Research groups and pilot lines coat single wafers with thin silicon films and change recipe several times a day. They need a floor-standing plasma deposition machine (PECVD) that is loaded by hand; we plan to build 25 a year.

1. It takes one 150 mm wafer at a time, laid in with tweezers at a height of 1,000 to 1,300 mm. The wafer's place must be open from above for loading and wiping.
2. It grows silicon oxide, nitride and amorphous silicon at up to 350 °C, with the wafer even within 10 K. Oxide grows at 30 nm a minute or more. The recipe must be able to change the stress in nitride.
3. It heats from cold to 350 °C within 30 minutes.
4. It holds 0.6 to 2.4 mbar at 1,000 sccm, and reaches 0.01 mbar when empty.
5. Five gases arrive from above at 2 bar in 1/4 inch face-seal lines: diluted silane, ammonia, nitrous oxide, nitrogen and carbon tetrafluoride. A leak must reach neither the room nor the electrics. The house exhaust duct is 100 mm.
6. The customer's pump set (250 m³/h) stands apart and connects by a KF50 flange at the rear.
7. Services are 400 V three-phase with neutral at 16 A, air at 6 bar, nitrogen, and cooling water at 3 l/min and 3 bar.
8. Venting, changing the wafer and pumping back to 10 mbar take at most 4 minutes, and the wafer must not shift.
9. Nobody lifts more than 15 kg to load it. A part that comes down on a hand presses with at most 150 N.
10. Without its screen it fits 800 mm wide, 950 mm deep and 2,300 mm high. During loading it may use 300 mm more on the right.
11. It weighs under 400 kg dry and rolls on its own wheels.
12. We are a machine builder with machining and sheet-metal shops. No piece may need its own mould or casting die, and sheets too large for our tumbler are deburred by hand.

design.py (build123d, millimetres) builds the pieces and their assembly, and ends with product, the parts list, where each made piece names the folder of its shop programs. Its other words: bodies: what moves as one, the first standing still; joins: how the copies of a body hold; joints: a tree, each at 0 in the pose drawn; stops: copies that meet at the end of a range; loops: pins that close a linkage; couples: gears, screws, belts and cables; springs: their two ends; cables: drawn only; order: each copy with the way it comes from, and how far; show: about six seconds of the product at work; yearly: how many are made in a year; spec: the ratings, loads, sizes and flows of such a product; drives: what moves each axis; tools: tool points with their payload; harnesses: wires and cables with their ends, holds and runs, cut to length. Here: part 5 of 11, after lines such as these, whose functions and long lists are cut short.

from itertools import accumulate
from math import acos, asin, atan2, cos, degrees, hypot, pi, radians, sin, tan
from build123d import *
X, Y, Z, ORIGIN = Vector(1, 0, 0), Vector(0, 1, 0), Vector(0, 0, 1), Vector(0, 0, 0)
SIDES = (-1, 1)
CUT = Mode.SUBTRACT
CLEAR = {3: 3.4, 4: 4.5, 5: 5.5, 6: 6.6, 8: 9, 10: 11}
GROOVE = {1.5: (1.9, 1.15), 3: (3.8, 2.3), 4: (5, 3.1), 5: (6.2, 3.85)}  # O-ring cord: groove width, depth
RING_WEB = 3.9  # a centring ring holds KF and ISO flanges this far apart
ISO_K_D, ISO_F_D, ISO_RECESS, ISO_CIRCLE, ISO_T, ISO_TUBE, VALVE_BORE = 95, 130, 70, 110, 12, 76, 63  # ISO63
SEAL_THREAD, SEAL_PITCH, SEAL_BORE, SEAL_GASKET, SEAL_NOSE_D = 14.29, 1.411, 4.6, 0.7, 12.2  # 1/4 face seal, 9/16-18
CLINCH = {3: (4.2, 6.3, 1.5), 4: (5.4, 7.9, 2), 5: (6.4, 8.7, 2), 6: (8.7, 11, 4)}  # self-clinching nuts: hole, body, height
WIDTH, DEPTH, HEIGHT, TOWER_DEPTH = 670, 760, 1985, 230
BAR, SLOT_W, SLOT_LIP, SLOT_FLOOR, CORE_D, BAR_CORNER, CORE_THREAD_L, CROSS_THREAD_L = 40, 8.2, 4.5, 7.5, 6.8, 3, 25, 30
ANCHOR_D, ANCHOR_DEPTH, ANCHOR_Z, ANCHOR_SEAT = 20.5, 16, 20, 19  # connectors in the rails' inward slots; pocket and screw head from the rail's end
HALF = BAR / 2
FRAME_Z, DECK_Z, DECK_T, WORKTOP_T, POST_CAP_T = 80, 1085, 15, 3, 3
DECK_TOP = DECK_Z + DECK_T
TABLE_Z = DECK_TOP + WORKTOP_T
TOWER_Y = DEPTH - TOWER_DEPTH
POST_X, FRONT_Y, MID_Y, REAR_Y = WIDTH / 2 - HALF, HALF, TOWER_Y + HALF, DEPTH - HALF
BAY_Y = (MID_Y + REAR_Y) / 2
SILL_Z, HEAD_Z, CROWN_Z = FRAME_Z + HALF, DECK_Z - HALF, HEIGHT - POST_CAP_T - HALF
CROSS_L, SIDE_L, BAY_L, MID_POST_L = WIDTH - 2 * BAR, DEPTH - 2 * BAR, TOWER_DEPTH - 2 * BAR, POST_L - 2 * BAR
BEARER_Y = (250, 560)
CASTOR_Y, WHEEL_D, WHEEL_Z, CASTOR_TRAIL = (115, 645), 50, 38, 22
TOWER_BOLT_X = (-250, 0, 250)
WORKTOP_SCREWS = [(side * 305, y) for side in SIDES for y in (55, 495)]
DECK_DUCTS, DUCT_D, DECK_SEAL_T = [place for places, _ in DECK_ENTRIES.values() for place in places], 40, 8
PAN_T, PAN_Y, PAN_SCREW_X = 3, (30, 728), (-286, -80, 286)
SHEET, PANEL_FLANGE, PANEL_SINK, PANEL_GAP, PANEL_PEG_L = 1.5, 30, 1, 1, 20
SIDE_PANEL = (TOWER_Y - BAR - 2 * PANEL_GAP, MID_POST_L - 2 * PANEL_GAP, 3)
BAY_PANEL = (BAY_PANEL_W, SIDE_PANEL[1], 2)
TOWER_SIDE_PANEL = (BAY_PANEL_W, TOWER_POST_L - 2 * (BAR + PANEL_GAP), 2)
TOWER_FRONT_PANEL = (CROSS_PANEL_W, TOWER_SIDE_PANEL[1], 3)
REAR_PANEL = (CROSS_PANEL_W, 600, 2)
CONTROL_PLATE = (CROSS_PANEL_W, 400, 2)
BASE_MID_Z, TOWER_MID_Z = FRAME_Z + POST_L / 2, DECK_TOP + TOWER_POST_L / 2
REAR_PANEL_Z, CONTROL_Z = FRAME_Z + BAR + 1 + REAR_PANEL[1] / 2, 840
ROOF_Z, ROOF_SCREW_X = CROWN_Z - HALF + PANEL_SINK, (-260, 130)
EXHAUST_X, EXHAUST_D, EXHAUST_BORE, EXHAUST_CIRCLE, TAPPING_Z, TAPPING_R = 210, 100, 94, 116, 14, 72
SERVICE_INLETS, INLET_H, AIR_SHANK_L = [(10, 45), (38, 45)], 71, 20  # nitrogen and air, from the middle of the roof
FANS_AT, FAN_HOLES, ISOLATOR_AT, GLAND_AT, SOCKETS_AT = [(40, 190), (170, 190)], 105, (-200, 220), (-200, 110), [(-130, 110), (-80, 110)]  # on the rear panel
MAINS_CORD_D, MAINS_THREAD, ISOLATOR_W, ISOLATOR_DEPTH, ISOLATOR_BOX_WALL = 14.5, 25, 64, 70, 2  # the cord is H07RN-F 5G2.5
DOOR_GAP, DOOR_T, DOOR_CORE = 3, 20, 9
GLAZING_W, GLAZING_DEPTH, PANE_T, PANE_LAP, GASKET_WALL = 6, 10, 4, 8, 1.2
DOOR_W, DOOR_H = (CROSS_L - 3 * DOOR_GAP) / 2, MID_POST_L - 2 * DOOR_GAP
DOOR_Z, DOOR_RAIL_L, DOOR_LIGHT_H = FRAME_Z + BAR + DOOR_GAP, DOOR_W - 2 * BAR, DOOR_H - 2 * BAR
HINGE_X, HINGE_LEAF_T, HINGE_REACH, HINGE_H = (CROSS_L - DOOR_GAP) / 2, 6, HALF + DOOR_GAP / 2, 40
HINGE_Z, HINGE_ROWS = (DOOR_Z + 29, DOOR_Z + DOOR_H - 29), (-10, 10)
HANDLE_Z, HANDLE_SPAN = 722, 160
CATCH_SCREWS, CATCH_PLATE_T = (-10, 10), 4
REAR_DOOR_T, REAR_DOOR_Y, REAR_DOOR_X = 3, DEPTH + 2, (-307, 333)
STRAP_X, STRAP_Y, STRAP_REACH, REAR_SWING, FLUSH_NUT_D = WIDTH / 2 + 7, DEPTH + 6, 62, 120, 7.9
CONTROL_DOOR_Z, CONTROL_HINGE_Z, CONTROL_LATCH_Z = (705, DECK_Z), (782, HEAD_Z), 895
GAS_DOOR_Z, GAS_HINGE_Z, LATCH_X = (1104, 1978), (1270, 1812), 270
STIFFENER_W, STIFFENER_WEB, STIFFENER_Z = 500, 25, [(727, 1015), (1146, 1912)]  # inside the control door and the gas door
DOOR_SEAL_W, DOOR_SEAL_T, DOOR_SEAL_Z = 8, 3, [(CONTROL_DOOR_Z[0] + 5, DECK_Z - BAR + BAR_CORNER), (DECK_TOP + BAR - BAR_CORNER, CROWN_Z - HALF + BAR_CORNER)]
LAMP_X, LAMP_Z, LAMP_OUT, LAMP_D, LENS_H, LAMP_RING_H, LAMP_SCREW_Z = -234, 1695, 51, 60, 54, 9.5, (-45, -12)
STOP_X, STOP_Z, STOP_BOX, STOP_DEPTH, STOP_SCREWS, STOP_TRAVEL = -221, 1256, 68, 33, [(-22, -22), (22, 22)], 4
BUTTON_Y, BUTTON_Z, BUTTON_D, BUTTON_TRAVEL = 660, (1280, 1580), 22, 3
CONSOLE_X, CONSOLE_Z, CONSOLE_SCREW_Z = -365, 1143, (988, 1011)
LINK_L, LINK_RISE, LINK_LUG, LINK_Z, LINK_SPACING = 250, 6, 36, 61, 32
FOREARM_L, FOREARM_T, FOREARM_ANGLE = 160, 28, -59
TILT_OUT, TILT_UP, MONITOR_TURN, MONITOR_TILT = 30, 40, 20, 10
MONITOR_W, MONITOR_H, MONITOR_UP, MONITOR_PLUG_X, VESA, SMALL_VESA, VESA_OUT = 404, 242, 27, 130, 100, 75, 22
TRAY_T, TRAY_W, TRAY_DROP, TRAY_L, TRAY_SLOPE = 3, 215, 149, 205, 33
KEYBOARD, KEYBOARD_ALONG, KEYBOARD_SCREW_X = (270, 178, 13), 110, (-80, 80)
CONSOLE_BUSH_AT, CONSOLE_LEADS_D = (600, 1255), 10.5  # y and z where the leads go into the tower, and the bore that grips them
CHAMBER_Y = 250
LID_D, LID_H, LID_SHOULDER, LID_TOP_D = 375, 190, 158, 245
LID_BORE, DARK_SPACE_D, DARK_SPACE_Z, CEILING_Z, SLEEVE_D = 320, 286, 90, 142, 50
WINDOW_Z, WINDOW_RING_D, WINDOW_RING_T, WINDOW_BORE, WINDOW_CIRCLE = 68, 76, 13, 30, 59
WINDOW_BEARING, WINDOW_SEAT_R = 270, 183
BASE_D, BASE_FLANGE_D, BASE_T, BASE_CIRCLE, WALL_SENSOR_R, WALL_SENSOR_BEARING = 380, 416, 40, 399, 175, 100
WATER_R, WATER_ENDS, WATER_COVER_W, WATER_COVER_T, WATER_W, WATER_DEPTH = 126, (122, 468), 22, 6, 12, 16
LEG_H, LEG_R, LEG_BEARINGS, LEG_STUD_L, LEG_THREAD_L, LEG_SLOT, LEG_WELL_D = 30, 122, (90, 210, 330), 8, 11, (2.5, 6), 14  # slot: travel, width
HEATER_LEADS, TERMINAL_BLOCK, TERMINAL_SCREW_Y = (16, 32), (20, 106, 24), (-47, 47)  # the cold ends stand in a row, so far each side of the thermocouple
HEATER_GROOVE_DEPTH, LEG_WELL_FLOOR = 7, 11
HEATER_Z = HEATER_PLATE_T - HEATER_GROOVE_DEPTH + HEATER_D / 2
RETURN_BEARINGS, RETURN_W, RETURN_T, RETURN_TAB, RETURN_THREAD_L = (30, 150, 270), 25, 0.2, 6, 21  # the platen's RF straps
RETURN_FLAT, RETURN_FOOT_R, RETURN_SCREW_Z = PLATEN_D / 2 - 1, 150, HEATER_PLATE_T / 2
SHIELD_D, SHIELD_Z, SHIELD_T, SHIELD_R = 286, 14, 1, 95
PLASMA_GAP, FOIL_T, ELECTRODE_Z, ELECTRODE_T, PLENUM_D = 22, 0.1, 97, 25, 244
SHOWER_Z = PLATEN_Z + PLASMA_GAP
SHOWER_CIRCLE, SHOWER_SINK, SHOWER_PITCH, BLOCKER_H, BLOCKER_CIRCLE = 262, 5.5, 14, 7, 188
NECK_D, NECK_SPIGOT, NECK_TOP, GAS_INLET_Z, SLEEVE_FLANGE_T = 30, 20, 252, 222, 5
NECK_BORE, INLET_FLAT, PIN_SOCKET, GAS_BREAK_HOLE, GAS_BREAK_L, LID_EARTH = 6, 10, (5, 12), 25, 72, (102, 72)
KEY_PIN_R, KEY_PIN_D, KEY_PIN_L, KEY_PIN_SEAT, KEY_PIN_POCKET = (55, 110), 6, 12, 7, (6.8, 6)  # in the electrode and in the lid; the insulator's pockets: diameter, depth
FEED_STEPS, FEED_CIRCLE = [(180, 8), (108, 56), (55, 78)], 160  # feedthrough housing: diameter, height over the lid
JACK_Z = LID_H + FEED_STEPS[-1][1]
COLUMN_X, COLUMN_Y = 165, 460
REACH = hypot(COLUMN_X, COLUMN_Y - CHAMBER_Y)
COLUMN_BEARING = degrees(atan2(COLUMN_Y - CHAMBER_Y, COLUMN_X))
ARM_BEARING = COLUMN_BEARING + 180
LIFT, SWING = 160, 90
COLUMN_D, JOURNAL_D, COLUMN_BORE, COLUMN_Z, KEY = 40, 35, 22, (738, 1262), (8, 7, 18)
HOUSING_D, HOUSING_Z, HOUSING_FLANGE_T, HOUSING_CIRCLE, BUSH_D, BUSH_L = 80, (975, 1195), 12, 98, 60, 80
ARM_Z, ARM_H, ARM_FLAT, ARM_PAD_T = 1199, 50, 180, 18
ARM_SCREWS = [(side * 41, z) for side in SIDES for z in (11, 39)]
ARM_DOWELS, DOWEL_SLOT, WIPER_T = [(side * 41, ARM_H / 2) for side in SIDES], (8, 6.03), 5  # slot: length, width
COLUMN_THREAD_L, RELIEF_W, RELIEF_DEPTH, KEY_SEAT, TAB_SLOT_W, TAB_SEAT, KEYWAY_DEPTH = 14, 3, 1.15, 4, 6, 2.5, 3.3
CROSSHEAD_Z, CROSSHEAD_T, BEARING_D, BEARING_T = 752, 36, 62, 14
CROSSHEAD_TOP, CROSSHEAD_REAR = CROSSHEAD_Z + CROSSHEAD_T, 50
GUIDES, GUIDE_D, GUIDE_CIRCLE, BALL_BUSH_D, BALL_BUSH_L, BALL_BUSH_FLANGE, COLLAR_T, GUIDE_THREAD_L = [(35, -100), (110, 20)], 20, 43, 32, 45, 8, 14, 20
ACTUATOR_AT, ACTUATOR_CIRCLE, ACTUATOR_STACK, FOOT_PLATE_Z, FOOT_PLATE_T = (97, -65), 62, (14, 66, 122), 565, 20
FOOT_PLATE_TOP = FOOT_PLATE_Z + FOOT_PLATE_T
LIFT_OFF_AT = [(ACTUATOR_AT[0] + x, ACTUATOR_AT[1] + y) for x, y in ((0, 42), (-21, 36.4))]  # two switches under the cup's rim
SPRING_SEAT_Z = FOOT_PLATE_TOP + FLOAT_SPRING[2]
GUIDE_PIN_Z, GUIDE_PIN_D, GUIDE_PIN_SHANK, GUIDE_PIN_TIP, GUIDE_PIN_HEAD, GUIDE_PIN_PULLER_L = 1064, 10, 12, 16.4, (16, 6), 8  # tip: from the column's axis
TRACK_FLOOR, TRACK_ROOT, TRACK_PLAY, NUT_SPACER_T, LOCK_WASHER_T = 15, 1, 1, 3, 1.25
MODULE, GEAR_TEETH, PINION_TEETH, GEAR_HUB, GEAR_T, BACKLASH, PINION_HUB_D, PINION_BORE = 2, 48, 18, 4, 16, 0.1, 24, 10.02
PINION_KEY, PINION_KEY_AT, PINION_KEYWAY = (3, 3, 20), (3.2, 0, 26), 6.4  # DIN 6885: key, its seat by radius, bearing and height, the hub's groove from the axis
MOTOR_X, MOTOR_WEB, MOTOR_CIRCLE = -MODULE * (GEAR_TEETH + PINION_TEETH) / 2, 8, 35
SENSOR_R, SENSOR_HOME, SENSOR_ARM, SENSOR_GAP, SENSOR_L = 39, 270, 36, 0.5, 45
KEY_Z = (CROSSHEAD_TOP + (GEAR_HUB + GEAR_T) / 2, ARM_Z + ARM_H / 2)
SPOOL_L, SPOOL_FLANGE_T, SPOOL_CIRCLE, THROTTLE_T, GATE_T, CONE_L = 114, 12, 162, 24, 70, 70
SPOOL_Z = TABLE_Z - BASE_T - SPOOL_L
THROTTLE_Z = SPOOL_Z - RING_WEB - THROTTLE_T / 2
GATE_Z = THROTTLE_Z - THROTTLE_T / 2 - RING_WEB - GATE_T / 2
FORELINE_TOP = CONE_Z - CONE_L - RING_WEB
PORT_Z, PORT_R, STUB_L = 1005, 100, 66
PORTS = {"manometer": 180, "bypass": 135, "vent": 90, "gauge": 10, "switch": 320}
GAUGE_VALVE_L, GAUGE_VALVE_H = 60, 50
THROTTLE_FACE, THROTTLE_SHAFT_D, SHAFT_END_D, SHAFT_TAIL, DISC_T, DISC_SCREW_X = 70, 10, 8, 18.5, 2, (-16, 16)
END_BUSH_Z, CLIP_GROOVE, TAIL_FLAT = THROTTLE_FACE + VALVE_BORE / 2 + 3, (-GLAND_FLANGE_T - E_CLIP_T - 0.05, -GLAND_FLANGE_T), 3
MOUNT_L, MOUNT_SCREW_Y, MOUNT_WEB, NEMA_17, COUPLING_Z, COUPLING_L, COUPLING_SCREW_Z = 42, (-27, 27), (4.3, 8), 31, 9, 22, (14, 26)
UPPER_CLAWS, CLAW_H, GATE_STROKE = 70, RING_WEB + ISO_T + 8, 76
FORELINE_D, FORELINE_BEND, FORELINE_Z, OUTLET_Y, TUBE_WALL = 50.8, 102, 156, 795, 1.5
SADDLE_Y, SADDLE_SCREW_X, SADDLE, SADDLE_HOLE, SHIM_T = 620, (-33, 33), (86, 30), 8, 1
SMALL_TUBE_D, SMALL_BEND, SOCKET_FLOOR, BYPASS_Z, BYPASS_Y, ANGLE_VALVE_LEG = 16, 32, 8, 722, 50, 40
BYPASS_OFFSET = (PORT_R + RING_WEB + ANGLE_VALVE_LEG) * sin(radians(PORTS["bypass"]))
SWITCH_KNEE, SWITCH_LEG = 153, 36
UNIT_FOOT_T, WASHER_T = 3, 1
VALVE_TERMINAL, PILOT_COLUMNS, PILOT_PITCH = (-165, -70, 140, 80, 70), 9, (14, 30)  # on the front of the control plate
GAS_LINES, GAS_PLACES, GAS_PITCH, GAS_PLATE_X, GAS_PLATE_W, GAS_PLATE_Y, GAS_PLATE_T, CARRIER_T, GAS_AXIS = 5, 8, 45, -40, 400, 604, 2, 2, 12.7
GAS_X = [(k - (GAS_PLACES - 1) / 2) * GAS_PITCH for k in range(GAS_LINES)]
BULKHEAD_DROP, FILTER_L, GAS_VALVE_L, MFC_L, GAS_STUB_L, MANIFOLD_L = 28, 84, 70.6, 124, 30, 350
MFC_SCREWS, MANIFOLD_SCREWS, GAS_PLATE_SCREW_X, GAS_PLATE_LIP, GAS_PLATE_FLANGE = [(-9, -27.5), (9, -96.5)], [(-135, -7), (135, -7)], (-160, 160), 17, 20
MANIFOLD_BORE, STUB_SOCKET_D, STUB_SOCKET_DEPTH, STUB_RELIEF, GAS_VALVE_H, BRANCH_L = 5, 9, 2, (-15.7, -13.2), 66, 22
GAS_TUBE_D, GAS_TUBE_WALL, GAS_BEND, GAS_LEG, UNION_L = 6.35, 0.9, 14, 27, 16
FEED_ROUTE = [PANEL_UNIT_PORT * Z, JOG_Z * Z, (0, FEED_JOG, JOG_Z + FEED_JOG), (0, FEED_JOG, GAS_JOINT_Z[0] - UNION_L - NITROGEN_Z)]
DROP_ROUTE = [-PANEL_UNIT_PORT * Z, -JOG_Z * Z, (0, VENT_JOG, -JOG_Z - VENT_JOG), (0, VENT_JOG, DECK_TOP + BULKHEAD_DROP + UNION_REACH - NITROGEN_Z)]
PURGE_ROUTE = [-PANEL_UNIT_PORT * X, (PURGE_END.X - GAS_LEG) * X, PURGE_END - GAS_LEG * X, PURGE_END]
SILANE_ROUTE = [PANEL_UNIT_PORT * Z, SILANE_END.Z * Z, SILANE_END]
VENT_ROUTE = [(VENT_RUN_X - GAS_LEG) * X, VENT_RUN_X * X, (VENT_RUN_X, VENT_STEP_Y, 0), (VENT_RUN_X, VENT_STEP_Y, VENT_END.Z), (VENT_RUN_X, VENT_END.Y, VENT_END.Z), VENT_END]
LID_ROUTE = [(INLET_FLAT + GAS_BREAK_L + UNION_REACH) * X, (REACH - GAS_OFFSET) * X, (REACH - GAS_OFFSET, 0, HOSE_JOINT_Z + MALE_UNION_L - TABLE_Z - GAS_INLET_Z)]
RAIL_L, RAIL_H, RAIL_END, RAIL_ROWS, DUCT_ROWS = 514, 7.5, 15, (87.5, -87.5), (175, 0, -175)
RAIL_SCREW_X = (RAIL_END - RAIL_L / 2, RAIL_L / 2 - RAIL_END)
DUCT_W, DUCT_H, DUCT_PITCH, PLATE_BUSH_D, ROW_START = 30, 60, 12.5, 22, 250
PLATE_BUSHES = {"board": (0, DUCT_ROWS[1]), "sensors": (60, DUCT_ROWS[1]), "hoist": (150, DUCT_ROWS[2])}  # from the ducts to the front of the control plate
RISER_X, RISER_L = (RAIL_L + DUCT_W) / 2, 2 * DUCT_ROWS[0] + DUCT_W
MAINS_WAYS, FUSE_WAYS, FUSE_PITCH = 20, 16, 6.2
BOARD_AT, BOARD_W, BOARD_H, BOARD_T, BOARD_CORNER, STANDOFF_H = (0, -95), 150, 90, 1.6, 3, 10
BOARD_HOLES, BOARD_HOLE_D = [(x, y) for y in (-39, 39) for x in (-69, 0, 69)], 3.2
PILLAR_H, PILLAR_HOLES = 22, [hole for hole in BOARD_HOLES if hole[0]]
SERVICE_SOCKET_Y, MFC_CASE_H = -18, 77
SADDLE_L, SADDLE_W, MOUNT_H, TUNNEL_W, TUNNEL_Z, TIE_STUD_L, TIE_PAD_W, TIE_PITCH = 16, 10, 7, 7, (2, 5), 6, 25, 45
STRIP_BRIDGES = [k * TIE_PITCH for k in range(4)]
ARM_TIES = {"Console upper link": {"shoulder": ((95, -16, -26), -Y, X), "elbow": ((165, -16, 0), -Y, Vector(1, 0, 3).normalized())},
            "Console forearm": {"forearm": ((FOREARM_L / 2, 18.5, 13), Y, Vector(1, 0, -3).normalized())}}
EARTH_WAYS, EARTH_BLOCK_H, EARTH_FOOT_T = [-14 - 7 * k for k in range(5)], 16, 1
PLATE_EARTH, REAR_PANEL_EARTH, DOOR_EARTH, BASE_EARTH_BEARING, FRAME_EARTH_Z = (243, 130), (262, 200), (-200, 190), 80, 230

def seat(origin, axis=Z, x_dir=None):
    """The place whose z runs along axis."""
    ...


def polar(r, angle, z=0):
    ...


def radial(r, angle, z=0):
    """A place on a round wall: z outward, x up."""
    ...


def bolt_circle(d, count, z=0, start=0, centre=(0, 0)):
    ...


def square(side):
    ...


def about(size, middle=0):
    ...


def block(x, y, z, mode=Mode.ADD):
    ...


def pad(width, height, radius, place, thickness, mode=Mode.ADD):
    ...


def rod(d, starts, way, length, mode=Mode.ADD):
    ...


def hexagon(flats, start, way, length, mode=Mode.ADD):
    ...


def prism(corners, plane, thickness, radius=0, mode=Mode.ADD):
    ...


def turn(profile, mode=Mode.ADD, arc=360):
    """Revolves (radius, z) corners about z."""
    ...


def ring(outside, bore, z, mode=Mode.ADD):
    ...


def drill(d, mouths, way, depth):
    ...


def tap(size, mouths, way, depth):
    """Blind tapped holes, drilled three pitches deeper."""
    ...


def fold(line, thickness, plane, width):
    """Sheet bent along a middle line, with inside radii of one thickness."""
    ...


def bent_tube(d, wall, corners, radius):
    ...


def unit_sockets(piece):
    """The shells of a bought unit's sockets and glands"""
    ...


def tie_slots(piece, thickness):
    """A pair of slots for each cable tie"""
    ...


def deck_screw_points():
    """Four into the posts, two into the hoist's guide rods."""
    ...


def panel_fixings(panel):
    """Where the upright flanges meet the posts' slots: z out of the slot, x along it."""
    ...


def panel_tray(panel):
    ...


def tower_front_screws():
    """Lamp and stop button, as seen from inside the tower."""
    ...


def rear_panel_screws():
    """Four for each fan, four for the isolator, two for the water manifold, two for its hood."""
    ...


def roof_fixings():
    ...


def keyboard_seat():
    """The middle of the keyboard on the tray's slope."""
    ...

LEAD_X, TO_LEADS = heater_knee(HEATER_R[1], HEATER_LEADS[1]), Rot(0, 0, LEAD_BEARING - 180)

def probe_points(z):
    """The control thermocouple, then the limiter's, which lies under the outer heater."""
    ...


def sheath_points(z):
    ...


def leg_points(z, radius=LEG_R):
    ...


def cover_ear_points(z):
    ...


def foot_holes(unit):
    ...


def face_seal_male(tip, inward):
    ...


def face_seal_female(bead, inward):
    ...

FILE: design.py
def make_lid_line():
    """From the gas break down through the column, with which it moves; it is welded and leak-tested on the bench, and goes in from above."""
    with BuildPart() as line:
        bent_tube(GAS_TUBE_D, GAS_TUBE_WALL, LID_ROUTE, GAS_BEND)
    return line.part


def gas_line(route):
    with BuildPart() as line:
        bent_tube(GAS_TUBE_D, GAS_TUBE_WALL, route, GAS_BEND)
    return line.part


def make_nitrogen_feed():
    """From the regulator up past the manifold to the roof inlet."""
    return gas_line(FEED_ROUTE)


def make_purge_line():
    """Enters the manifold at its far end, so that the nitrogen sweeps all of it."""
    return gas_line(PURGE_ROUTE)


def make_silane_bend():
    """One above and one below the bypass valve."""
    return gas_line(SILANE_ROUTE)


def make_vent_drop():
    """From the regulator down to the elbow in the deck."""
    return gas_line(DROP_ROUTE)


def make_vent_line():
    """From the elbow over the control plate and under the chamber base to the vent valve."""
    return gas_line(VENT_ROUTE)


def make_gas_filter():
    with BuildPart() as strainer:
        turn([(0, 0), (4.4, 0), (4.4, -18), (10, -22), (10, -56), (7, 22 - FILTER_L), (0, 22 - FILTER_L)])
        face_seal_female(ORIGIN, -Z)
        face_seal_male(-FILTER_L * Z, Z)
        drill(SEAL_BORE, [ORIGIN], -Z, FILTER_L)
    return strainer.part


def gas_valve_body():
    rod(8.8, [ORIGIN], -Z, GAS_VALVE_L - 1)
    block(about(27), (-11, 14), about(27, -GAS_VALVE_L / 2))
    rod(22, [(0, 14, -GAS_VALVE_L / 2)], Y, 14)
    rod(34, [(0, 28, -GAS_VALVE_L / 2)], Y, GAS_VALVE_H - 28)
    face_seal_female(ORIGIN, -Z)


def make_gas_valve():
    with BuildPart() as valve:
        gas_valve_body()
        face_seal_female(-GAS_VALVE_L * Z, Z)
        drill(SEAL_BORE, [ORIGIN], -Z, GAS_VALVE_L)
    return valve.part


def make_final_valve():
    """Shuts the manifold off from the hose whenever the chamber isn't under vacuum."""
    with BuildPart() as valve:
        gas_valve_body()
        face_seal_male(-GAS_VALVE_L * Z, Z)
        drill(SEAL_BORE, [ORIGIN], -Z, GAS_VALVE_L)
    return valve.part


def make_branch_valve():
    """The silane line's valves have a third port, for the bypass that empties the line if its flow controller blocks."""
    middle = -GAS_VALVE_L / 2 * Z
    with BuildPart() as valve:
        add(make_gas_valve())
        rod(GAS_TUBE_D, [middle + 10 * X], X, BRANCH_L - 10)
        drill(4, [middle], X, BRANCH_L)
    return valve.part

def make_flow_controller():
    """MFC foot: 124 over the ends, two M4 on a diagonal."""
    with BuildPart() as controller:
        block(about(28), about(2 * GAS_AXIS), about(MFC_L - 44, -MFC_L / 2))
        pad(28, 76, 3, seat((0, GAS_AXIS, -MFC_L / 2), Y, X), MFC_CASE_H)
        face_seal_male(ORIGIN, -Z)
        face_seal_male(-MFC_L * Z, Z)
        drill(SEAL_BORE, [ORIGIN], -Z, MFC_L)
        drill(4, [(x, -GAS_AXIS, z) for x, z in MFC_SCREWS], Y, 8)
        unit_sockets("Flow controller")
    return controller.part


def make_gas_manifold():
    with BuildPart() as manifold:
        Box(MANIFOLD_L, 2 * GAS_AXIS, 2 * GAS_AXIS)
        drill(MANIFOLD_BORE, [-MANIFOLD_L / 2 * X], X, MANIFOLD_L)
        drill(SEAL_BORE, [x * X for x in GAS_X], Z, GAS_AXIS)
        drill(STUB_SOCKET_D, [(x, 0, GAS_AXIS) for x in GAS_X], -Z, STUB_SOCKET_DEPTH)
        drill(STUB_SOCKET_D, [-MANIFOLD_L / 2 * X, (MANIFOLD_L / 2 - STUB_SOCKET_DEPTH) * X], X, STUB_SOCKET_DEPTH)
        tap(4, [(x, -GAS_AXIS, z) for x, z in MANIFOLD_SCREWS], Y, 8)
    return manifold.part


def make_manifold_stub():
    """1/4 face seal male on a welding neck; the origin is its tip."""
    with BuildPart() as stub:
        face_seal_male(ORIGIN, -Z)
        turn([(6.1, -4.8), (7.2, -4.8), (7.2, -5.9)], CUT)
        ring(SEAL_THREAD + 0.1, SEAL_NOSE_D, STUB_RELIEF, CUT)
        rod(STUB_SOCKET_D - 0.1, [-(GAS_STUB_L + STUB_SOCKET_DEPTH) * Z], Z, GAS_STUB_L / 2)
        drill(SEAL_BORE, [ORIGIN], -Z, GAS_STUB_L + STUB_SOCKET_DEPTH)
    return stub.part


# ---------------------------------------------------------------- Electrics

def make_control_plate():
    with BuildPart() as plate:
        panel_tray(CONTROL_PLATE)
        drill(CLINCH[3][0], rail_screw_points(), Z, SHEET)
        drill(CLINCH[5][0], foot_holes(VALVE_TERMINAL), Z, SHEET)
        drill(4.2, [Vector(BOARD_AT) + Vector(hole) for hole in BOARD_HOLES], Z, SHEET)
        drill(5, [PLATE_EARTH], Z, SHEET)
        drill(PLATE_BUSH_D, PLATE_BUSHES.values(), Z, SHEET)
        tie_slots("Control plate", SHEET)
    return plate.part


def rail_screw_points():
    """Two for each top-hat rail, level duct and upright duct."""
    return [(x, y) for y in RAIL_ROWS + DUCT_ROWS for x in RAIL_SCREW_X] + [(side * RISER_X, y) for side in SIDES for y in about(RISER_L - 2 * RAIL_END)]


def make_interlock_board():
    """Relay logic, independent of the controller: it permits gas, silane, RF, heater and hoist."""
    with BuildPart() as board:
        pad(BOARD_W, BOARD_H, BOARD_CORNER, Pos(), BOARD_T)
        drill(BOARD_HOLE_D, BOARD_HOLES, Z, BOARD_T)
    return board.part


def make_board_cover():
    """Stands on four pillars, at z = 0; the wires leave at top and bottom."""
    side = BOARD_W / 2 + 8
    with BuildPart() as cover:
        fold([(-side, -PANEL_FLANGE), (-side, SHEET / 2), (side, SHEET / 2), (side, -PANEL_FLANGE)], SHEET, Plane.XZ, BOARD_H + 20)
        drill(CLEAR[3], PILLAR_HOLES, Z, SHEET)
    return cover.part


def make_cover_pillar():
    with BuildPart() as pillar:
        hexagon(5, ORIGIN, Z, PILLAR_H)
        rod(3, [ORIGIN], -Z, 6)
        drill(3, [PILLAR_H * Z], -Z, 7)
    return pillar.part


def make_earth_block():
    """Each conductor has a spring clamp of its own; the foot bonds them to the floor pan."""
    with BuildPart() as terminal:
        block((EARTH_WAYS[0], 6), about(10), (0, EARTH_FOOT_T))
        block((EARTH_WAYS[-1] - 5, EARTH_WAYS[0] + 5), about(10), (0, EARTH_BLOCK_H))
        drill(CLEAR[5], [ORIGIN], Z, EARTH_FOOT_T)
    return terminal.part


def tie_saddle(bridges=(0,)):
    """The bundle lies along x, and the tie goes under a bridge."""
    block((bridges[0] - SADDLE_L / 2, bridges[-1] + SADDLE_L / 2), about(SADDLE_W), (0, MOUNT_H))
    for x in bridges:
        block(about(TUNNEL_W, x), about(SADDLE_W), TUNNEL_Z, CUT)


def arm_saddles(piece):
    """The console arm's own bridges for cable ties"""
    with BuildPart(mode=Mode.PRIVATE) as saddle:
        tie_saddle()
    add([seat(*place) * saddle.part for place in ARM_TIES[piece].values()])


def make_slot_tie_mount():
    """Its hammer foot drops into a slot that runs along x, and a quarter turn wedges it behind the lips."""
    with BuildPart() as mount:
        rod(14, [-SLOT_LIP * Z], -Z, 3)
        block(about(7.8), about(20), about(30), Mode.INTERSECT)
        rod(7.8, [ORIGIN], -Z, SLOT_LIP)
        tie_saddle()
    return mount.part


def make_stud_tie_mount():
    with BuildPart() as mount:
        tie_saddle()
        rod(5, [ORIGIN], -Z, TIE_STUD_L)
    return mount.part


def make_tie_strip():
    """For the faces that may not be drilled; its foot is the foam tape, which takes up its growth against the sheet."""
    with BuildPart() as strip:
        tie_saddle(STRIP_BRIDGES)
        pad(STRIP_BRIDGES[-1] + TIE_PAD_W, TIE_PAD_W, 3, Pos(STRIP_BRIDGES[-1] / 2, 0), 1)
    return strip.part


def make_clinch_nut(size):
    shank, body, high = CLINCH[size]
    with BuildPart() as nut:
        ring(shank, size, (-0.9, 0))
        ring(body, size, (0, high))
    return nut.part


def make_panel_socket():
    with BuildPart() as socket:
        turn([(0, -13), (8, -13), (8, 0), (10, 0), (10, 2), (8, 2), (8, 9), (0, 9)])
        ring(14, 12, (3, 9), CUT)
        drill(1.2, bolt_circle(8.5, 9, 3) + bolt_circle(3.5, 3, 3), Z, 6)
    return socket.part


def make_din_rail():
    """Top-hat rail 35 x 7.5."""
    with BuildPart() as rail:
        channel([(13.5, 0), (13.5, RAIL_H - 1), (17.5, RAIL_H - 1), (17.5, RAIL_H), (12.5, RAIL_H), (12.5, 1)], RAIL_L)
        drill(CLEAR[3], [x * X for x in RAIL_SCREW_X], Z, 1)
    return rail.part


def channel(half, length):
    """A section that is the same on both sides of y = 0, drawn along x."""
    prism(half + [(-y, z) for y, z in reversed(half)], Plane.YZ.offset(-length / 2), length)


def duct_slots(length):
    count = int(length / DUCT_PITCH) - 1
    return [DUCT_PITCH * (k - (count - 1) / 2) for k in range(count)]


def slotted_duct(length):
    side, top = DUCT_W / 2, DUCT_H
    channel([(side, 0), (side, top - 8), (side - 1.6, top - 6.5), (side - 1.6, top - 4), (side - 1, top - 4), (side - 1, top), (side - 2.8, top), (side - 2.8, top - 7), (side - 1.5, top - 8.5), (side - 1.5, 1)], length)
    with BuildSketch(Plane.XY.offset(12)) as slots:
        with Locations(*[(x, 0) for x in duct_slots(length)]):
            Rectangle(8, DUCT_W + 2)
    extrude(slots.sketch, top, mode=CUT)
    drill(CLEAR[3], [x * X for x in about(length - 2 * RAIL_END)], Z, 1)


def make_wiring_duct():
    """Its last fingers are broken out, so that cables can turn into the risers."""
    with BuildPart() as duct:
        slotted_duct(RAIL_L)
        drill(PLATE_BUSH_D + 2, [-x * X for x, _ in PLATE_BUSHES.values()], Z, 1)
        for x in about(RAIL_L):
            block(about(2 * DUCT_PITCH, x), about(DUCT_W), (12, DUCT_H), CUT)
    return duct.part


def make_riser_duct():
    """Its fingers are broken out where the level ducts join it."""
    with BuildPart() as duct:
        slotted_duct(RISER_L)
        for x in DUCT_ROWS:
            block(about(DUCT_W + 2 * DUCT_PITCH, x), (0, DUCT_W), (12, DUCT_H), CUT)
    return duct.part


def make_duct_cover(length):
    side = DUCT_W / 2
    with BuildPart() as cover:
        channel([(side - 1, 0), (side - 1, -4), (side - 1.5, -4), (side - 0.8, -6), (side, -6), (side, 1)], length)
    return cover.part


def make_rail_device(width, height, depth):
    """Snaps over the rail's lips; screw terminals lie on both shoulders."""
    shoulder = 0.7 * depth
    with BuildPart() as device:
        block(about(width), about(height), (-4, shoulder))
        block(about(width), about(height - 36), (shoulder, depth))
        prism([(-17.5, 0), (-17.5, -1), (-17, -1), (-18, -4), (18, -4), (17, -1), (17.5, -1), (17.5, 0)], Plane.YZ.offset(-width / 2), width, mode=CUT)
        with Locations((0, 0, shoulder)):
            with GridLocations(13, height - 18, int(width // 14), 2):
                Cylinder(2.5, 8, mode=CUT)
    return device.part


def make_fuse_strip(width, height, depth):
    """Each 24 V branch has its fuse in a hinged carrier."""
    with BuildPart() as strip:
        add(make_rail_device(width, height, depth))
        with Locations((0, 0, depth + 8)):
            with GridLocations(FUSE_PITCH, 0, FUSE_WAYS, 1):
                Box(5.5, height - 20, 16)
    return strip.part


def make_breaker(width, height, depth):
    """The toggle is up: on."""
    with BuildPart() as breaker:
        add(make_rail_device(width, height, depth))
        block(about(width - 6), about(22), (depth - 3, depth), CUT)
        prism([(-2, depth - 3), (6, depth - 3), (11, depth + 7), (7, depth + 9)], Plane.YZ.offset(4 - width / 2), width - 8)
    return breaker.part


def make_vented_device(width, height, depth):
    with BuildPart() as device:
        add(make_rail_device(width, height, depth))
        with Locations((0, 0, depth)):
            with GridLocations(6, 0, int(width // 6) - 1, 1):
                Box(3, height - 50, 20, mode=CUT)
    return device.part


def make_module(width, height, depth):
    """Status lamps, and a service socket under them."""
    with BuildPart() as module:
        add(make_rail_device(width, height, depth))
        block(about(12), about(7, SERVICE_SOCKET_Y), (depth - 14, depth), CUT)  # RJ45
        block(about(9), about(1, SERVICE_SOCKET_Y + 3), (depth - 14, depth))  # its contacts
        with Locations((0, 14, depth)):
            with GridLocations(8, 6, int(width // 11), 4):
                Cylinder(1.5, 1)
    return module.part


def make_fan():
    with BuildPart() as fan:
        pad(120, 120, 6, Pos(), 25)
        ring(114, 42, (0, 25), CUT)
        with Locations(*[Rot(0, 0, 360 * k / 7) * Pos(38.5, 0, 12.5) * Rot(40, 0, 0) for k in range(7)]):
            Box(38, 26, 1.5)
        drill(4, square(FAN_HOLES), Z, 25)
    return fan.part


def make_isolator_body():
    with BuildPart() as body:
        pad(ISOLATOR_W, ISOLATOR_W, 5, Pos(0, 0, -ISOLATOR_DEPTH), ISOLATOR_DEPTH)
        drill(8.1, [ORIGIN], -Z, 20)
        drill(4, square(48), -Z, 10)
    return body.part


def make_isolator_box():
    """Seals against the rear panel round the gland, and shuts in the supply terminals, which stay live"""
    low, top, wall = GLAND_AT[1] - ISOLATOR_AT[1] - MAINS_THREAD, -ISOLATOR_W / 2, ISOLATOR_BOX_WALL
    with BuildPart() as box:
        block(about(ISOLATOR_W - 10), (low, top), (-ISOLATOR_DEPTH, 0))
        block(about(ISOLATOR_W - 10 - 2 * wall), (low + wall, top), (wall - ISOLATOR_DEPTH, 0), CUT)
    return box.part


def make_isolator_handle():
    with BuildPart() as handle:
        rod(8, [-20 * Z], Z, 21)
        rod(40, [0.2 * Z], Z, 8)
        pad(12, 38, 4, Pos(0, 0, 8), 18)
    return handle.part


# ---------------------------------------------------------------- Places

def seats(points, axis=Z, frame=Pos()):
    return [frame * seat(point, axis) for point in points]


def laid(middle, length, anchored, inward):
    """A rail by its middle, and the ways in which its anchors and its second slot face."""
    along = anchored.cross(inward)
    return seat(Vector(middle) - length / 2 * along, along, anchored)


def anchor_places(rail, length):
    return [rail * seat((HALF - ANCHOR_DEPTH / 2, 0, z), way, X) for z, way in ((0, Z), (length, -Z))]


def seal_seat(seal, mouth, way):
    """An O-ring on the floor of its groove."""
    return seat(Vector(mouth) + (GROOVE[seal[1]][1] - seal[1] / 2) * way, -way)


FLIP, HALF_TURN = Rot(0, 180, 0), Rot(0, 0, 180)

# Frame
front_posts = [Pos(-POST_X, FRONT_Y, FRAME_Z), Pos(POST_X, FRONT_Y, DECK_Z) * FLIP]
rear_hinge_post, rear_post = Pos(-POST_X, REAR_Y, FRAME_Z) * Rot(0, 0, -90), Pos(POST_X, REAR_Y, FRAME_Z) * HALF_TURN
console_post, middle_post = (laid((side * POST_X, MID_Y, BASE_MID_Z), MID_POST_L, side * Y, -side * X) for side in SIDES)
sills, top_rails = ([laid((side * POST_X, DEPTH / 2, z), SIDE_L, way, -side * X) for side in SIDES] for z, way in ((SILL_Z, Z), (HEAD_Z, -Z)))
cross_rails = [*(laid((0, y, SILL_Z), CROSS_L, Y, Z) for y in BEARER_Y),
               *(laid((0, y, z), CROSS_L, way, inward) for front, z, way in ((FRONT_Y, SILL_Z, Z), (FRONT_Y, HEAD_Z, -Z), (MID_Y, CROWN_Z, -Z)) for y, inward in ((front, Y), (REAR_Y, -Y)))]
tower_posts = [Pos(side * POST_X, y, DECK_TOP) * Rot(0, 0, angle) for side, y, angle in ((-1, MID_Y, 0), (1, MID_Y, 90), (-1, REAR_Y, -90), (1, REAR_Y, 180))]
tower_sills = [laid((0, y, DECK_TOP + HALF), CROSS_L, Z, inward) for y, inward in ((MID_Y, Y), (REAR_Y, -Y))]
tower_rails = [laid((side * POST_X, BAY_Y, z), BAY_L, way, -side * X) for z, way in ((DECK_TOP + HALF, Z), (CROWN_Z, -Z)) for side in SIDES]
RAILS = {"Cross rail": (cross_rails, CROSS_L), "Sill": (sills, SIDE_L), "Top rail": (top_rails, SIDE_L), "Console post": ([console_post], MID_POST_L),
         "Middle post": ([middle_post], MID_POST_L), "Tower sill": (tower_sills, CROSS_L), "Tower rail": (tower_rails, BAY_L)}
rail_anchors = [anchor for rails, length in RAILS.values() for rail in rails for anchor in anchor_places(rail, length)]
feet = [Pos(side * POST_X, y) for y in (FRONT_Y, REAR_Y) for side in SIDES]
castors = [Pos(side * POST_X, y, FRAME_Z) for y in CASTOR_Y for side in SIDES]
wheels = [castor * seat((0, -CASTOR_TRAIL, WHEEL_Z - FRAME_Z), X) for castor in castors]
deck_screws = seats([(x, y, DECK_TOP) for x, y in deck_screw_points()])
deck_grommets = [Pos(x, y, DECK_TOP) for x, y in DECK_DUCTS]
tower_bolts = seats([(x, y, DECK_TOP + HALF + SLOT_FLOOR) for y in (MID_Y, REAR_Y) for x in TOWER_BOLT_X])
worktop_screws = seats([(x, y, TABLE_Z) for x, y in WORKTOP_SCREWS])

# Panels, and all else that is screwed to a slot
side_panels, bay_panels, tower_side_panels = ([seat((side * (WIDTH / 2 - PANEL_SINK), y, z), -side * X, -side * Y) for side in SIDES]
                                              for y, z in (((FRONT_Y + MID_Y) / 2, BASE_MID_Z), (BAY_Y, BASE_MID_Z), (BAY_Y, TOWER_MID_Z)))
tower_front = seat((0, TOWER_Y + PANEL_SINK, TOWER_MID_Z), Y, -X)

rear_panel = seat((0, DEPTH - PANEL_SINK, REAR_PANEL_Z), -Y, X)
control_plate = seat((0, MID_Y + HALF - PANEL_SINK, CONTROL_Z), -Y, X)
floor_pan, roof = Pos(0, 0, FRAME_Z + BAR), Pos(0, BAY_Y, ROOF_Z)
door_catches = [seat((side * HINGE_X / 2, BAR, HEAD_Z), Y, X) for side in SIDES]
door_switches = [seat((200, REAR_Y, HEAD_Z - HALF), -Z, -X), seat((-200, REAR_Y, CROWN_Z - HALF), -Z, -X)]
catch_fixings = [Pos(x, 0) for x in CATCH_SCREWS]
frame_lug = seat((CROSS_L / 2, MID_Y, FRAME_EARTH_Z), -X, -Z)
SHIMMED = SHEET + PANEL_GAP
SLOTTED = {"Side panel": (side_panels, panel_fixings(SIDE_PANEL), SHIMMED), "Bay panel": (bay_panels, panel_fixings(BAY_PANEL), SHIMMED),
           "Console panel": (tower_side_panels[:1], panel_fixings(TOWER_SIDE_PANEL), SHIMMED), "Tower side panel": (tower_side_panels[1:], panel_fixings(TOWER_SIDE_PANEL), SHIMMED),
           "Tower front panel": ([tower_front], panel_fixings(TOWER_FRONT_PANEL), SHIMMED),
           "Rear panel": ([rear_panel], panel_fixings(REAR_PANEL), SHIMMED), "Control plate": ([control_plate], panel_fixings(CONTROL_PLATE), SHIMMED), "Roof": ([roof], roof_fixings(), SHIMMED),
           "Floor pan": ([floor_pan], [Pos(x, y) for y in BEARER_Y for x in PAN_SCREW_X], PAN_T),
           "Door catch": (door_catches, catch_fixings, 3), "Door switch": (door_switches, catch_fixings, 3), "Frame earth": ([frame_lug], [Pos()], WASHER_T)}
all_fixings = [(f"{name}-{k}", place * fixing, grip) for name, (places, fixings, grip) in SLOTTED.items() for k, place in enumerate(places, 1) for fixing in fixings]
peg_fixings = [(owner, place, grip) for owner, place, grip in all_fixings if owner.startswith("Side panel") and place.position.Y > DEPTH / 2]
slot_fixings = [fixing for fixing in all_fixings if fixing not in peg_fixings]
hammer_nuts = [place for _, place, _ in slot_fixings + peg_fixings]
panel_pegs = [place * Pos(0, 0, PANEL_PEG_L + SLOT_FLOOR - HALF) for _, place, _ in peg_fixings]
inward_ways = {f"{name}-{k}": place.z_axis.direction for name, (places, _, _) in SLOTTED.items() for k, place in enumerate(places, 1)}
panel_shims = [seat(place.position, place.z_axis.direction, inward_ways[owner]) for owner, place, grip in slot_fixings if grip == SHIMMED]
slot_screws = [place * Pos(0, 0, grip) for _, place, grip in slot_fixings]
collar_screws = seats(bolt_circle(EXHAUST_CIRCLE, 4, 0, 45, (EXHAUST_X, 0)), -Z, roof)
nitrogen_inlet, air_inlet = (roof * Pos(x, y, SHEET) for x, y in SERVICE_INLETS)
hose_elbow = roof * Pos(EXHAUST_X, 0, SHEET) * radial(EXHAUST_D / 2, 180, TAPPING_Z)
rear_screws = seats(rear_panel_screws(), -Z, rear_panel)

# Doors
hinge_stiles = [Pos(HINGE_REACH - HINGE_X, DOOR_T / 2, DOOR_Z), Pos(HINGE_X - HINGE_REACH, DOOR_T / 2, DOOR_Z + DOOR_H) * FLIP]
handle_stiles = [Pos(-HINGE_REACH, DOOR_T / 2, DOOR_Z) * HALF_TURN, Pos(HINGE_REACH, DOOR_T / 2, DOOR_Z)]
door_rails = [seat(((side * HINGE_X - end * DOOR_RAIL_L) / 2, DOOR_T / 2, BASE_MID_Z + end * (DOOR_H / 2 - HALF)), end * X, -end * Z) for side in SIDES for end in SIDES]
catch_plates = [seat((side * HINGE_X / 2, DOOR_T, DOOR_Z + DOOR_H - DOOR_CORE), Y, X) for side in SIDES]
catch_screws = [plate * Pos(x, 0, CATCH_PLATE_T) for plate in catch_plates for x in CATCH_SCREWS]
door_panes = [seat((side * HINGE_X / 2, (DOOR_T + PANE_T) / 2, BASE_MID_Z), -Y, X) for side in SIDES]
door_screws = [stile * seat((-HALF, 0, z), -X) for pair in zip(hinge_stiles, handle_stiles) for stile in pair for z in (DOOR_CORE, DOOR_H - DOOR_CORE)]
handles = [seat((side * HINGE_REACH, 0, HANDLE_Z), -Y, Z) for side in SIDES]
handle_screws = [handle * seat((x, 0, -DOOR_T), -Z) for handle in handles for x in about(HANDLE_SPAN)]
hinges = [Pos(side * HINGE_X, -HINGE_LEAF_T, z) * hand for side, hand in zip(SIDES, (Pos(), FLIP)) for z in HINGE_Z]
post_screws, hinge_screws = ([hinge * seat((leaf * HINGE_REACH, 0, z), -Y) for hinge in hinges for z in HINGE_ROWS] for leaf in SIDES)
strap_hinges = [*(Pos(-STRAP_X, STRAP_Y, z) for z in CONTROL_HINGE_Z), *(Pos(STRAP_X, STRAP_Y, z) * FLIP for z in GAS_HINGE_Z)]
strap_base_screws = [hinge * seat((STRAP_X - POST_X, -0.5, z), Y) for hinge in strap_hinges for z in HINGE_ROWS]
strap_screws = [hinge * seat((STRAP_REACH, 4, z), Y) for hinge in strap_hinges for z in HINGE_ROWS]
flush_nuts = [hinge * seat((STRAP_REACH, REAR_DOOR_Y - STRAP_Y, z), Y) for hinge in strap_hinges for z in HINGE_ROWS]
rear_doors = [seat((0, REAR_DOOR_Y + REAR_DOOR_T, heights[0]), -Y, X) for heights in (CONTROL_DOOR_Z, GAS_DOOR_Z)]
door_frames = [seat((0, REAR_DOOR_Y, sum(heights) / 2), -Y, X) for heights in STIFFENER_Z]
door_seals = [seat((0, REAR_DOOR_Y, low), -Y, X) for low, _ in DOOR_SEAL_Z]
latches = [seat((LATCH_X, REAR_DOOR_Y, CONTROL_LATCH_Z), Y, X), seat((-LATCH_X, REAR_DOOR_Y, TOWER_MID_Z), Y, -X)]

# Lamp, stop button, console
lamp = Pos(LAMP_X, TOWER_Y + PANEL_SINK - LAMP_OUT, LAMP_Z)
lenses = [lamp * Pos(0, 0, k * (LENS_H + LAMP_RING_H)) for k in range(4)]
stop_box = seat((STOP_X, TOWER_Y + PANEL_SINK, STOP_Z), -Y, X)
hoist_buttons = seats([(WIDTH / 2 - PANEL_SINK, BUTTON_Y, z) for z in BUTTON_Z], X)
front_screws = seats([(x, y, SHEET) for x, y in tower_front_screws()], Z, tower_front)
console = Pos(CONSOLE_X, MID_Y, CONSOLE_Z)
shoulder = console * HALF_TURN
upper_link, lower_link = (shoulder * Pos(LINK_LUG, 0, z) * Rot(0, -LINK_RISE, 0) for z in (LINK_Z, LINK_Z - LINK_SPACING))
elbow = upper_link * Pos(LINK_L, 0) * Rot(0, LINK_RISE, 0) * Pos(LINK_LUG, 0, 10)
forearm = Pos(elbow.position) * Rot(0, 0, FOREARM_ANGLE)
console_head = forearm * Pos(FOREARM_L, 0, FOREARM_T) * Rot(0, 0, MONITOR_TURN - FOREARM_ANGLE)
tilt = console_head * Pos(0, -TILT_OUT, TILT_UP) * Rot(-MONITOR_TILT, 0, 0)
monitor = tilt * seat((0, -VESA_OUT - TRAY_T, 0), -Y, X)
monitor_screws = seats([(x, 3 - VESA_OUT, z) for x, z in square(VESA)], Y, tilt)
console_bush = seat((PANEL_SINK - WIDTH / 2, *CONSOLE_BUSH_AT), -X, Z)
keyboard_screws = seats([(x, 0, -TRAY_T) for x in KEYBOARD_SCREW_X], -Z, tilt * keyboard_seat())

# Chamber
pump_axis = Pos(0, CHAMBER_Y)
chamber = pump_axis * Pos(0, 0, TABLE_Z)
to_column = chamber * Rot(0, 0, COLUMN_BEARING)
base_screws = seats(bolt_circle(BASE_CIRCLE, 8, -BASE_T, 22.5), -Z, chamber)
platen_washers = seats(leg_points(LEG_H + LEG_WELL_FLOOR), Z, chamber)
platen_screws = [washer * Pos(0, 0, 0.5) for washer in platen_washers]
shield_screws = seats(leg_points(SHIELD_Z + SHIELD_T, SHIELD_R), Z, chamber)
water_fittings = seats([polar(WATER_R, angle, -BASE_T) for angle in WATER_ENDS], -Z, chamber)
wall_sensor = chamber * seat(polar(WALL_SENSOR_R, WALL_SENSOR_BEARING, -BASE_T), -Z, Y)
heaters = chamber * Pos(0, 0, LEG_H + HEATER_Z) * TO_LEADS
lead_fittings = seats(sheath_points(-BASE_T), -Z, chamber)
thermocouples = seats(probe_points(LEG_H), Z, chamber)
return_straps = [chamber * Rot(0, 0, bearing) for bearing in RETURN_BEARINGS]
return_washers = [strap * end for strap in return_straps for end in (Pos(RETURN_FOOT_R, 0, RETURN_T), radial(RETURN_FLAT + RETURN_T, 0, LEG_H + RETURN_SCREW_Z))]
return_screws = [washer * Pos(0, 0, 0.5) for washer in return_washers]
heater_terminals = chamber * TO_LEADS * seat((LEAD_X, 0, -BASE_T - LEG_H), -Z, X)
terminal_screws = [heater_terminals * Pos(0, y, UNIT_FOOT_T) for y in TERMINAL_SCREW_Y]
viewport = chamber * radial(WINDOW_SEAT_R, WINDOW_BEARING, WINDOW_Z)
window_screws = [viewport * Pos(hole) for hole in bolt_circle(WINDOW_CIRCLE, 6, WINDOW_RING_T - 4.5)]
blocker_screws = seats(bolt_circle(BLOCKER_CIRCLE, 6, ELECTRODE_Z - BLOCKER_H), -Z, chamber)
shower_screws = seats(bolt_circle(SHOWER_CIRCLE, 12, SHOWER_Z + SHOWER_SINK), -Z, chamber)
feed_screws = seats(bolt_circle(FEED_CIRCLE, 8, LID_H + FEED_STEPS[0][1]), Z, chamber)
gas_break = to_column * radial(INLET_FLAT, 0, GAS_INLET_Z)
key_pins = [chamber * Pos(KEY_PIN_R[0], 0, ELECTRODE_Z + ELECTRODE_T - KEY_PIN_SEAT), chamber * seat((KEY_PIN_R[1], 0, CEILING_Z + KEY_PIN_SEAT), -Z, X)]
neck_washer = chamber * Pos(0, 0, LID_H + SLEEVE_FLANGE_T)
rf_plug = to_column * Pos(0, 0, JACK_Z + 10)

# Hoist
hoist = Pos(COLUMN_X, COLUMN_Y)
column = hoist * Rot(0, 0, ARM_BEARING)
column_keys = [column * radial(JOURNAL_D / 2 - KEY_SEAT, 0, z) for z in KEY_Z]
arm_screws = seats([(REACH - ARM_FLAT - ARM_PAD_T, y, ARM_Z + z) for y, z in ARM_SCREWS], -X, column)
arm_dowels = seats([(REACH - ARM_FLAT + 10, y, ARM_Z + z) for y, z in ARM_DOWELS], -X, column)
housing_screws = seats(bolt_circle(HOUSING_CIRCLE, 4, DECK_Z - HOUSING_FLANGE_T), -Z, hoist)

bearings = [hoist * Pos(0, 0, z) for z in (CROSSHEAD_Z, CROSSHEAD_TOP - BEARING_T)]
bearing_screws = seats(cover_ear_points(CROSSHEAD_Z - SHEET), -Z, hoist) + seats(cover_ear_points(CROSSHEAD_TOP + SHEET), Z, hoist)
guides = [hoist * Pos(*guide) for guide in GUIDES]
bush_screws = [guide * Pos(hole) for guide in guides for hole in bolt_circle(GUIDE_CIRCLE, 4, CROSSHEAD_TOP + BALL_BUSH_FLANGE - 5.1, 45)]
stop_collars = [guides[1] * Pos(0, 0, CROSSHEAD_TOP + BALL_BUSH_FLANGE + z) for z in (-BALL_BUSH_L - COLLAR_T, LIFT)]
lift_ends = [guides[0] * Rot(0, 0, 150) * end for end in (Pos(0, 0, CROSSHEAD_Z), Pos(0, 0, CROSSHEAD_TOP + LIFT) * Rot(180, 0, 0))]
sensor_holders = [end * Pos(0, 0, -32) for end in lift_ends]
hoist_switches = [*(end * Pos(SENSOR_ARM, 0, -SENSOR_GAP) for end in lift_ends), *(hoist * Pos(polar(SENSOR_R, SENSOR_HOME + angle, CROSSHEAD_TOP)) for angle in (0, SWING))]
switch_nuts = [*(holder * Pos(SENSOR_ARM, 0, COLLAR_T) for holder in sensor_holders), *(switch * FLIP * Pos(0, 0, CROSSHEAD_T) for switch in hoist_switches[2:])]
collar_set_screws = [collar * seat((-16, 0, COLLAR_T / 2), -X) for collar in stop_collars + sensor_holders]
actuator = hoist * Pos(*ACTUATOR_AT)
actuator_screws = seats(bolt_circle(ACTUATOR_CIRCLE, 4, CROSSHEAD_Z, 45), -Z, actuator)
float_sleeve, spring_seat = (actuator * Pos(0, 0, z) for z in (FOOT_PLATE_TOP, SPRING_SEAT_Z))
lift_off_switches, lift_off_nuts = ([hoist * Pos(*place, z) for place in LIFT_OFF_AT] for z in (SPRING_SEAT_Z - SENSOR_GAP, FOOT_PLATE_TOP))
guide_pin = hoist * radial(GUIDE_PIN_TIP, ARM_BEARING + SWING, GUIDE_PIN_Z)
lock_washers = [column * Pos(0, 0, z) for z in (CROSSHEAD_Z - NUT_SPACER_T - LOCK_WASHER_T, ARM_Z + ARM_H)]
foot_plate_screws = seats([(x, y, FOOT_PLATE_Z) for x, y in GUIDES], -Z, hoist)
swing_motor = hoist * Pos(MOTOR_X, 0, CROSSHEAD_TOP - MOTOR_WEB)
swing_shaft = swing_motor * Rot(0, 0, (180 - ARM_BEARING * GEAR_TEETH) / PINION_TEETH)
pinion = swing_shaft * Pos(0, 0, MOTOR_WEB + GEAR_HUB)
pinion_screw = pinion * seat((PINION_KEY_AT[0] + PINION_KEY[1] + 6, 0, GEAR_T + 5), X)
pinion_key = swing_shaft * radial(*PINION_KEY_AT)
swing_motor_screws = seats(bolt_circle(MOTOR_CIRCLE, 4, MOTOR_WEB, 45), Z, swing_motor)

# Pumping line: a joint lies in the middle of its centring ring, with z toward the piece that is fitted last
BEYOND, BEHIND = Pos(0, 0, RING_WEB / 2), FLIP * Pos(0, 0, RING_WEB / 2)
ports = {name: pump_axis * radial(PORT_R + RING_WEB / 2, bearing, PORT_Z) for name, bearing in PORTS.items()}
switch_knee = pump_axis * Rot(0, 0, PORTS["switch"]) * Pos(SWITCH_KNEE, 0, PORT_Z)
switch_joint = switch_knee * Rot(0, 135, 0) * Pos(0, 0, SWITCH_LEG + RING_WEB / 2)
hose_joints = [pump_axis * seat((-BYPASS_OFFSET, BYPASS_OFFSET, PORT_Z - ANGLE_VALVE_LEG - RING_WEB / 2), -Z, Y), pump_axis * seat((-BYPASS_OFFSET, BYPASS_Y + RING_WEB / 2, BYPASS_Z), Y, X)]
vent_valve = ports["vent"] * BEYOND
gauge_valves = [ports[name] * BEYOND for name in ("manometer", "gauge")]
gauge_joints = [valve * Pos(0, 0, GAUGE_VALVE_L + RING_WEB / 2) for valve in gauge_valves]
manometer, wide_range_gauge = (place * BEYOND for place in gauge_joints)
small_joints = [*ports.values(), switch_joint, *hose_joints, *gauge_joints]
BAFFLE_RINGS = {3: "Vent diffuser-1", 7: "Bypass orifice-1"}  # by their joints' numbers
plain_joints = [k for k in range(1, len(small_joints) + 1) if k not in BAFFLE_RINGS]
foreline_joint = pump_axis * seat((FORELINE_TOP + RING_WEB / 2) * Z, -Z, -X)
valve_joints = seats([(z - RING_WEB / 2) * Z for z in (SPOOL_Z, THROTTLE_Z - THROTTLE_T / 2, GATE_Z - GATE_T / 2)], -Z, pump_axis)
spool_screws = seats(bolt_circle(SPOOL_CIRCLE, 6, -BASE_T - SPOOL_FLANGE_T, 45), -Z, chamber)
throttle, gate_valve = pump_axis * Pos(0, 0, THROTTLE_Z), pump_axis * Pos(0, 0, GATE_Z)
claws = [face * Rot(0, 0, start + 90 * k) for face, start in ((throttle * Pos(0, 0, THROTTLE_T / 2), UPPER_CLAWS), (gate_valve * FLIP * Pos(0, 0, GATE_T / 2), 45)) for k in range(4)]
claw_screws = [claw * Pos(ISO_CIRCLE / 2, 0, CLAW_H) for claw in claws]
gate_screws = seats(bolt_circle(ISO_CIRCLE, 4, THROTTLE_T / 2 - 9, 45), Z, throttle)
throttle_shaft, throttle_mount = (throttle * seat(-THROTTLE_FACE * X, way, Z) for way in (X, -X))
throttle_motor = throttle_mount * Pos(0, 0, MOUNT_L)
disc_washers = seats([(x, 0, DISC_T / 2) for x in DISC_SCREW_X], Z, throttle)
disc_screws = [washer * Pos(0, 0, 0.5) for washer in disc_washers]
coupling_screws = seats([(flat + 6, 0, z) for flat, z in zip((TAIL_FLAT, 2), COUPLING_SCREW_Z)], X, throttle_mount)
mount_screws = seats([y * Y for y in MOUNT_SCREW_Y], Z, throttle_motor)
stepper_screws = seats([(x, y, 6) for x, y in square(NEMA_17)], -Z, throttle_mount)
saddle = Pos(0, SADDLE_Y, FORELINE_Z)
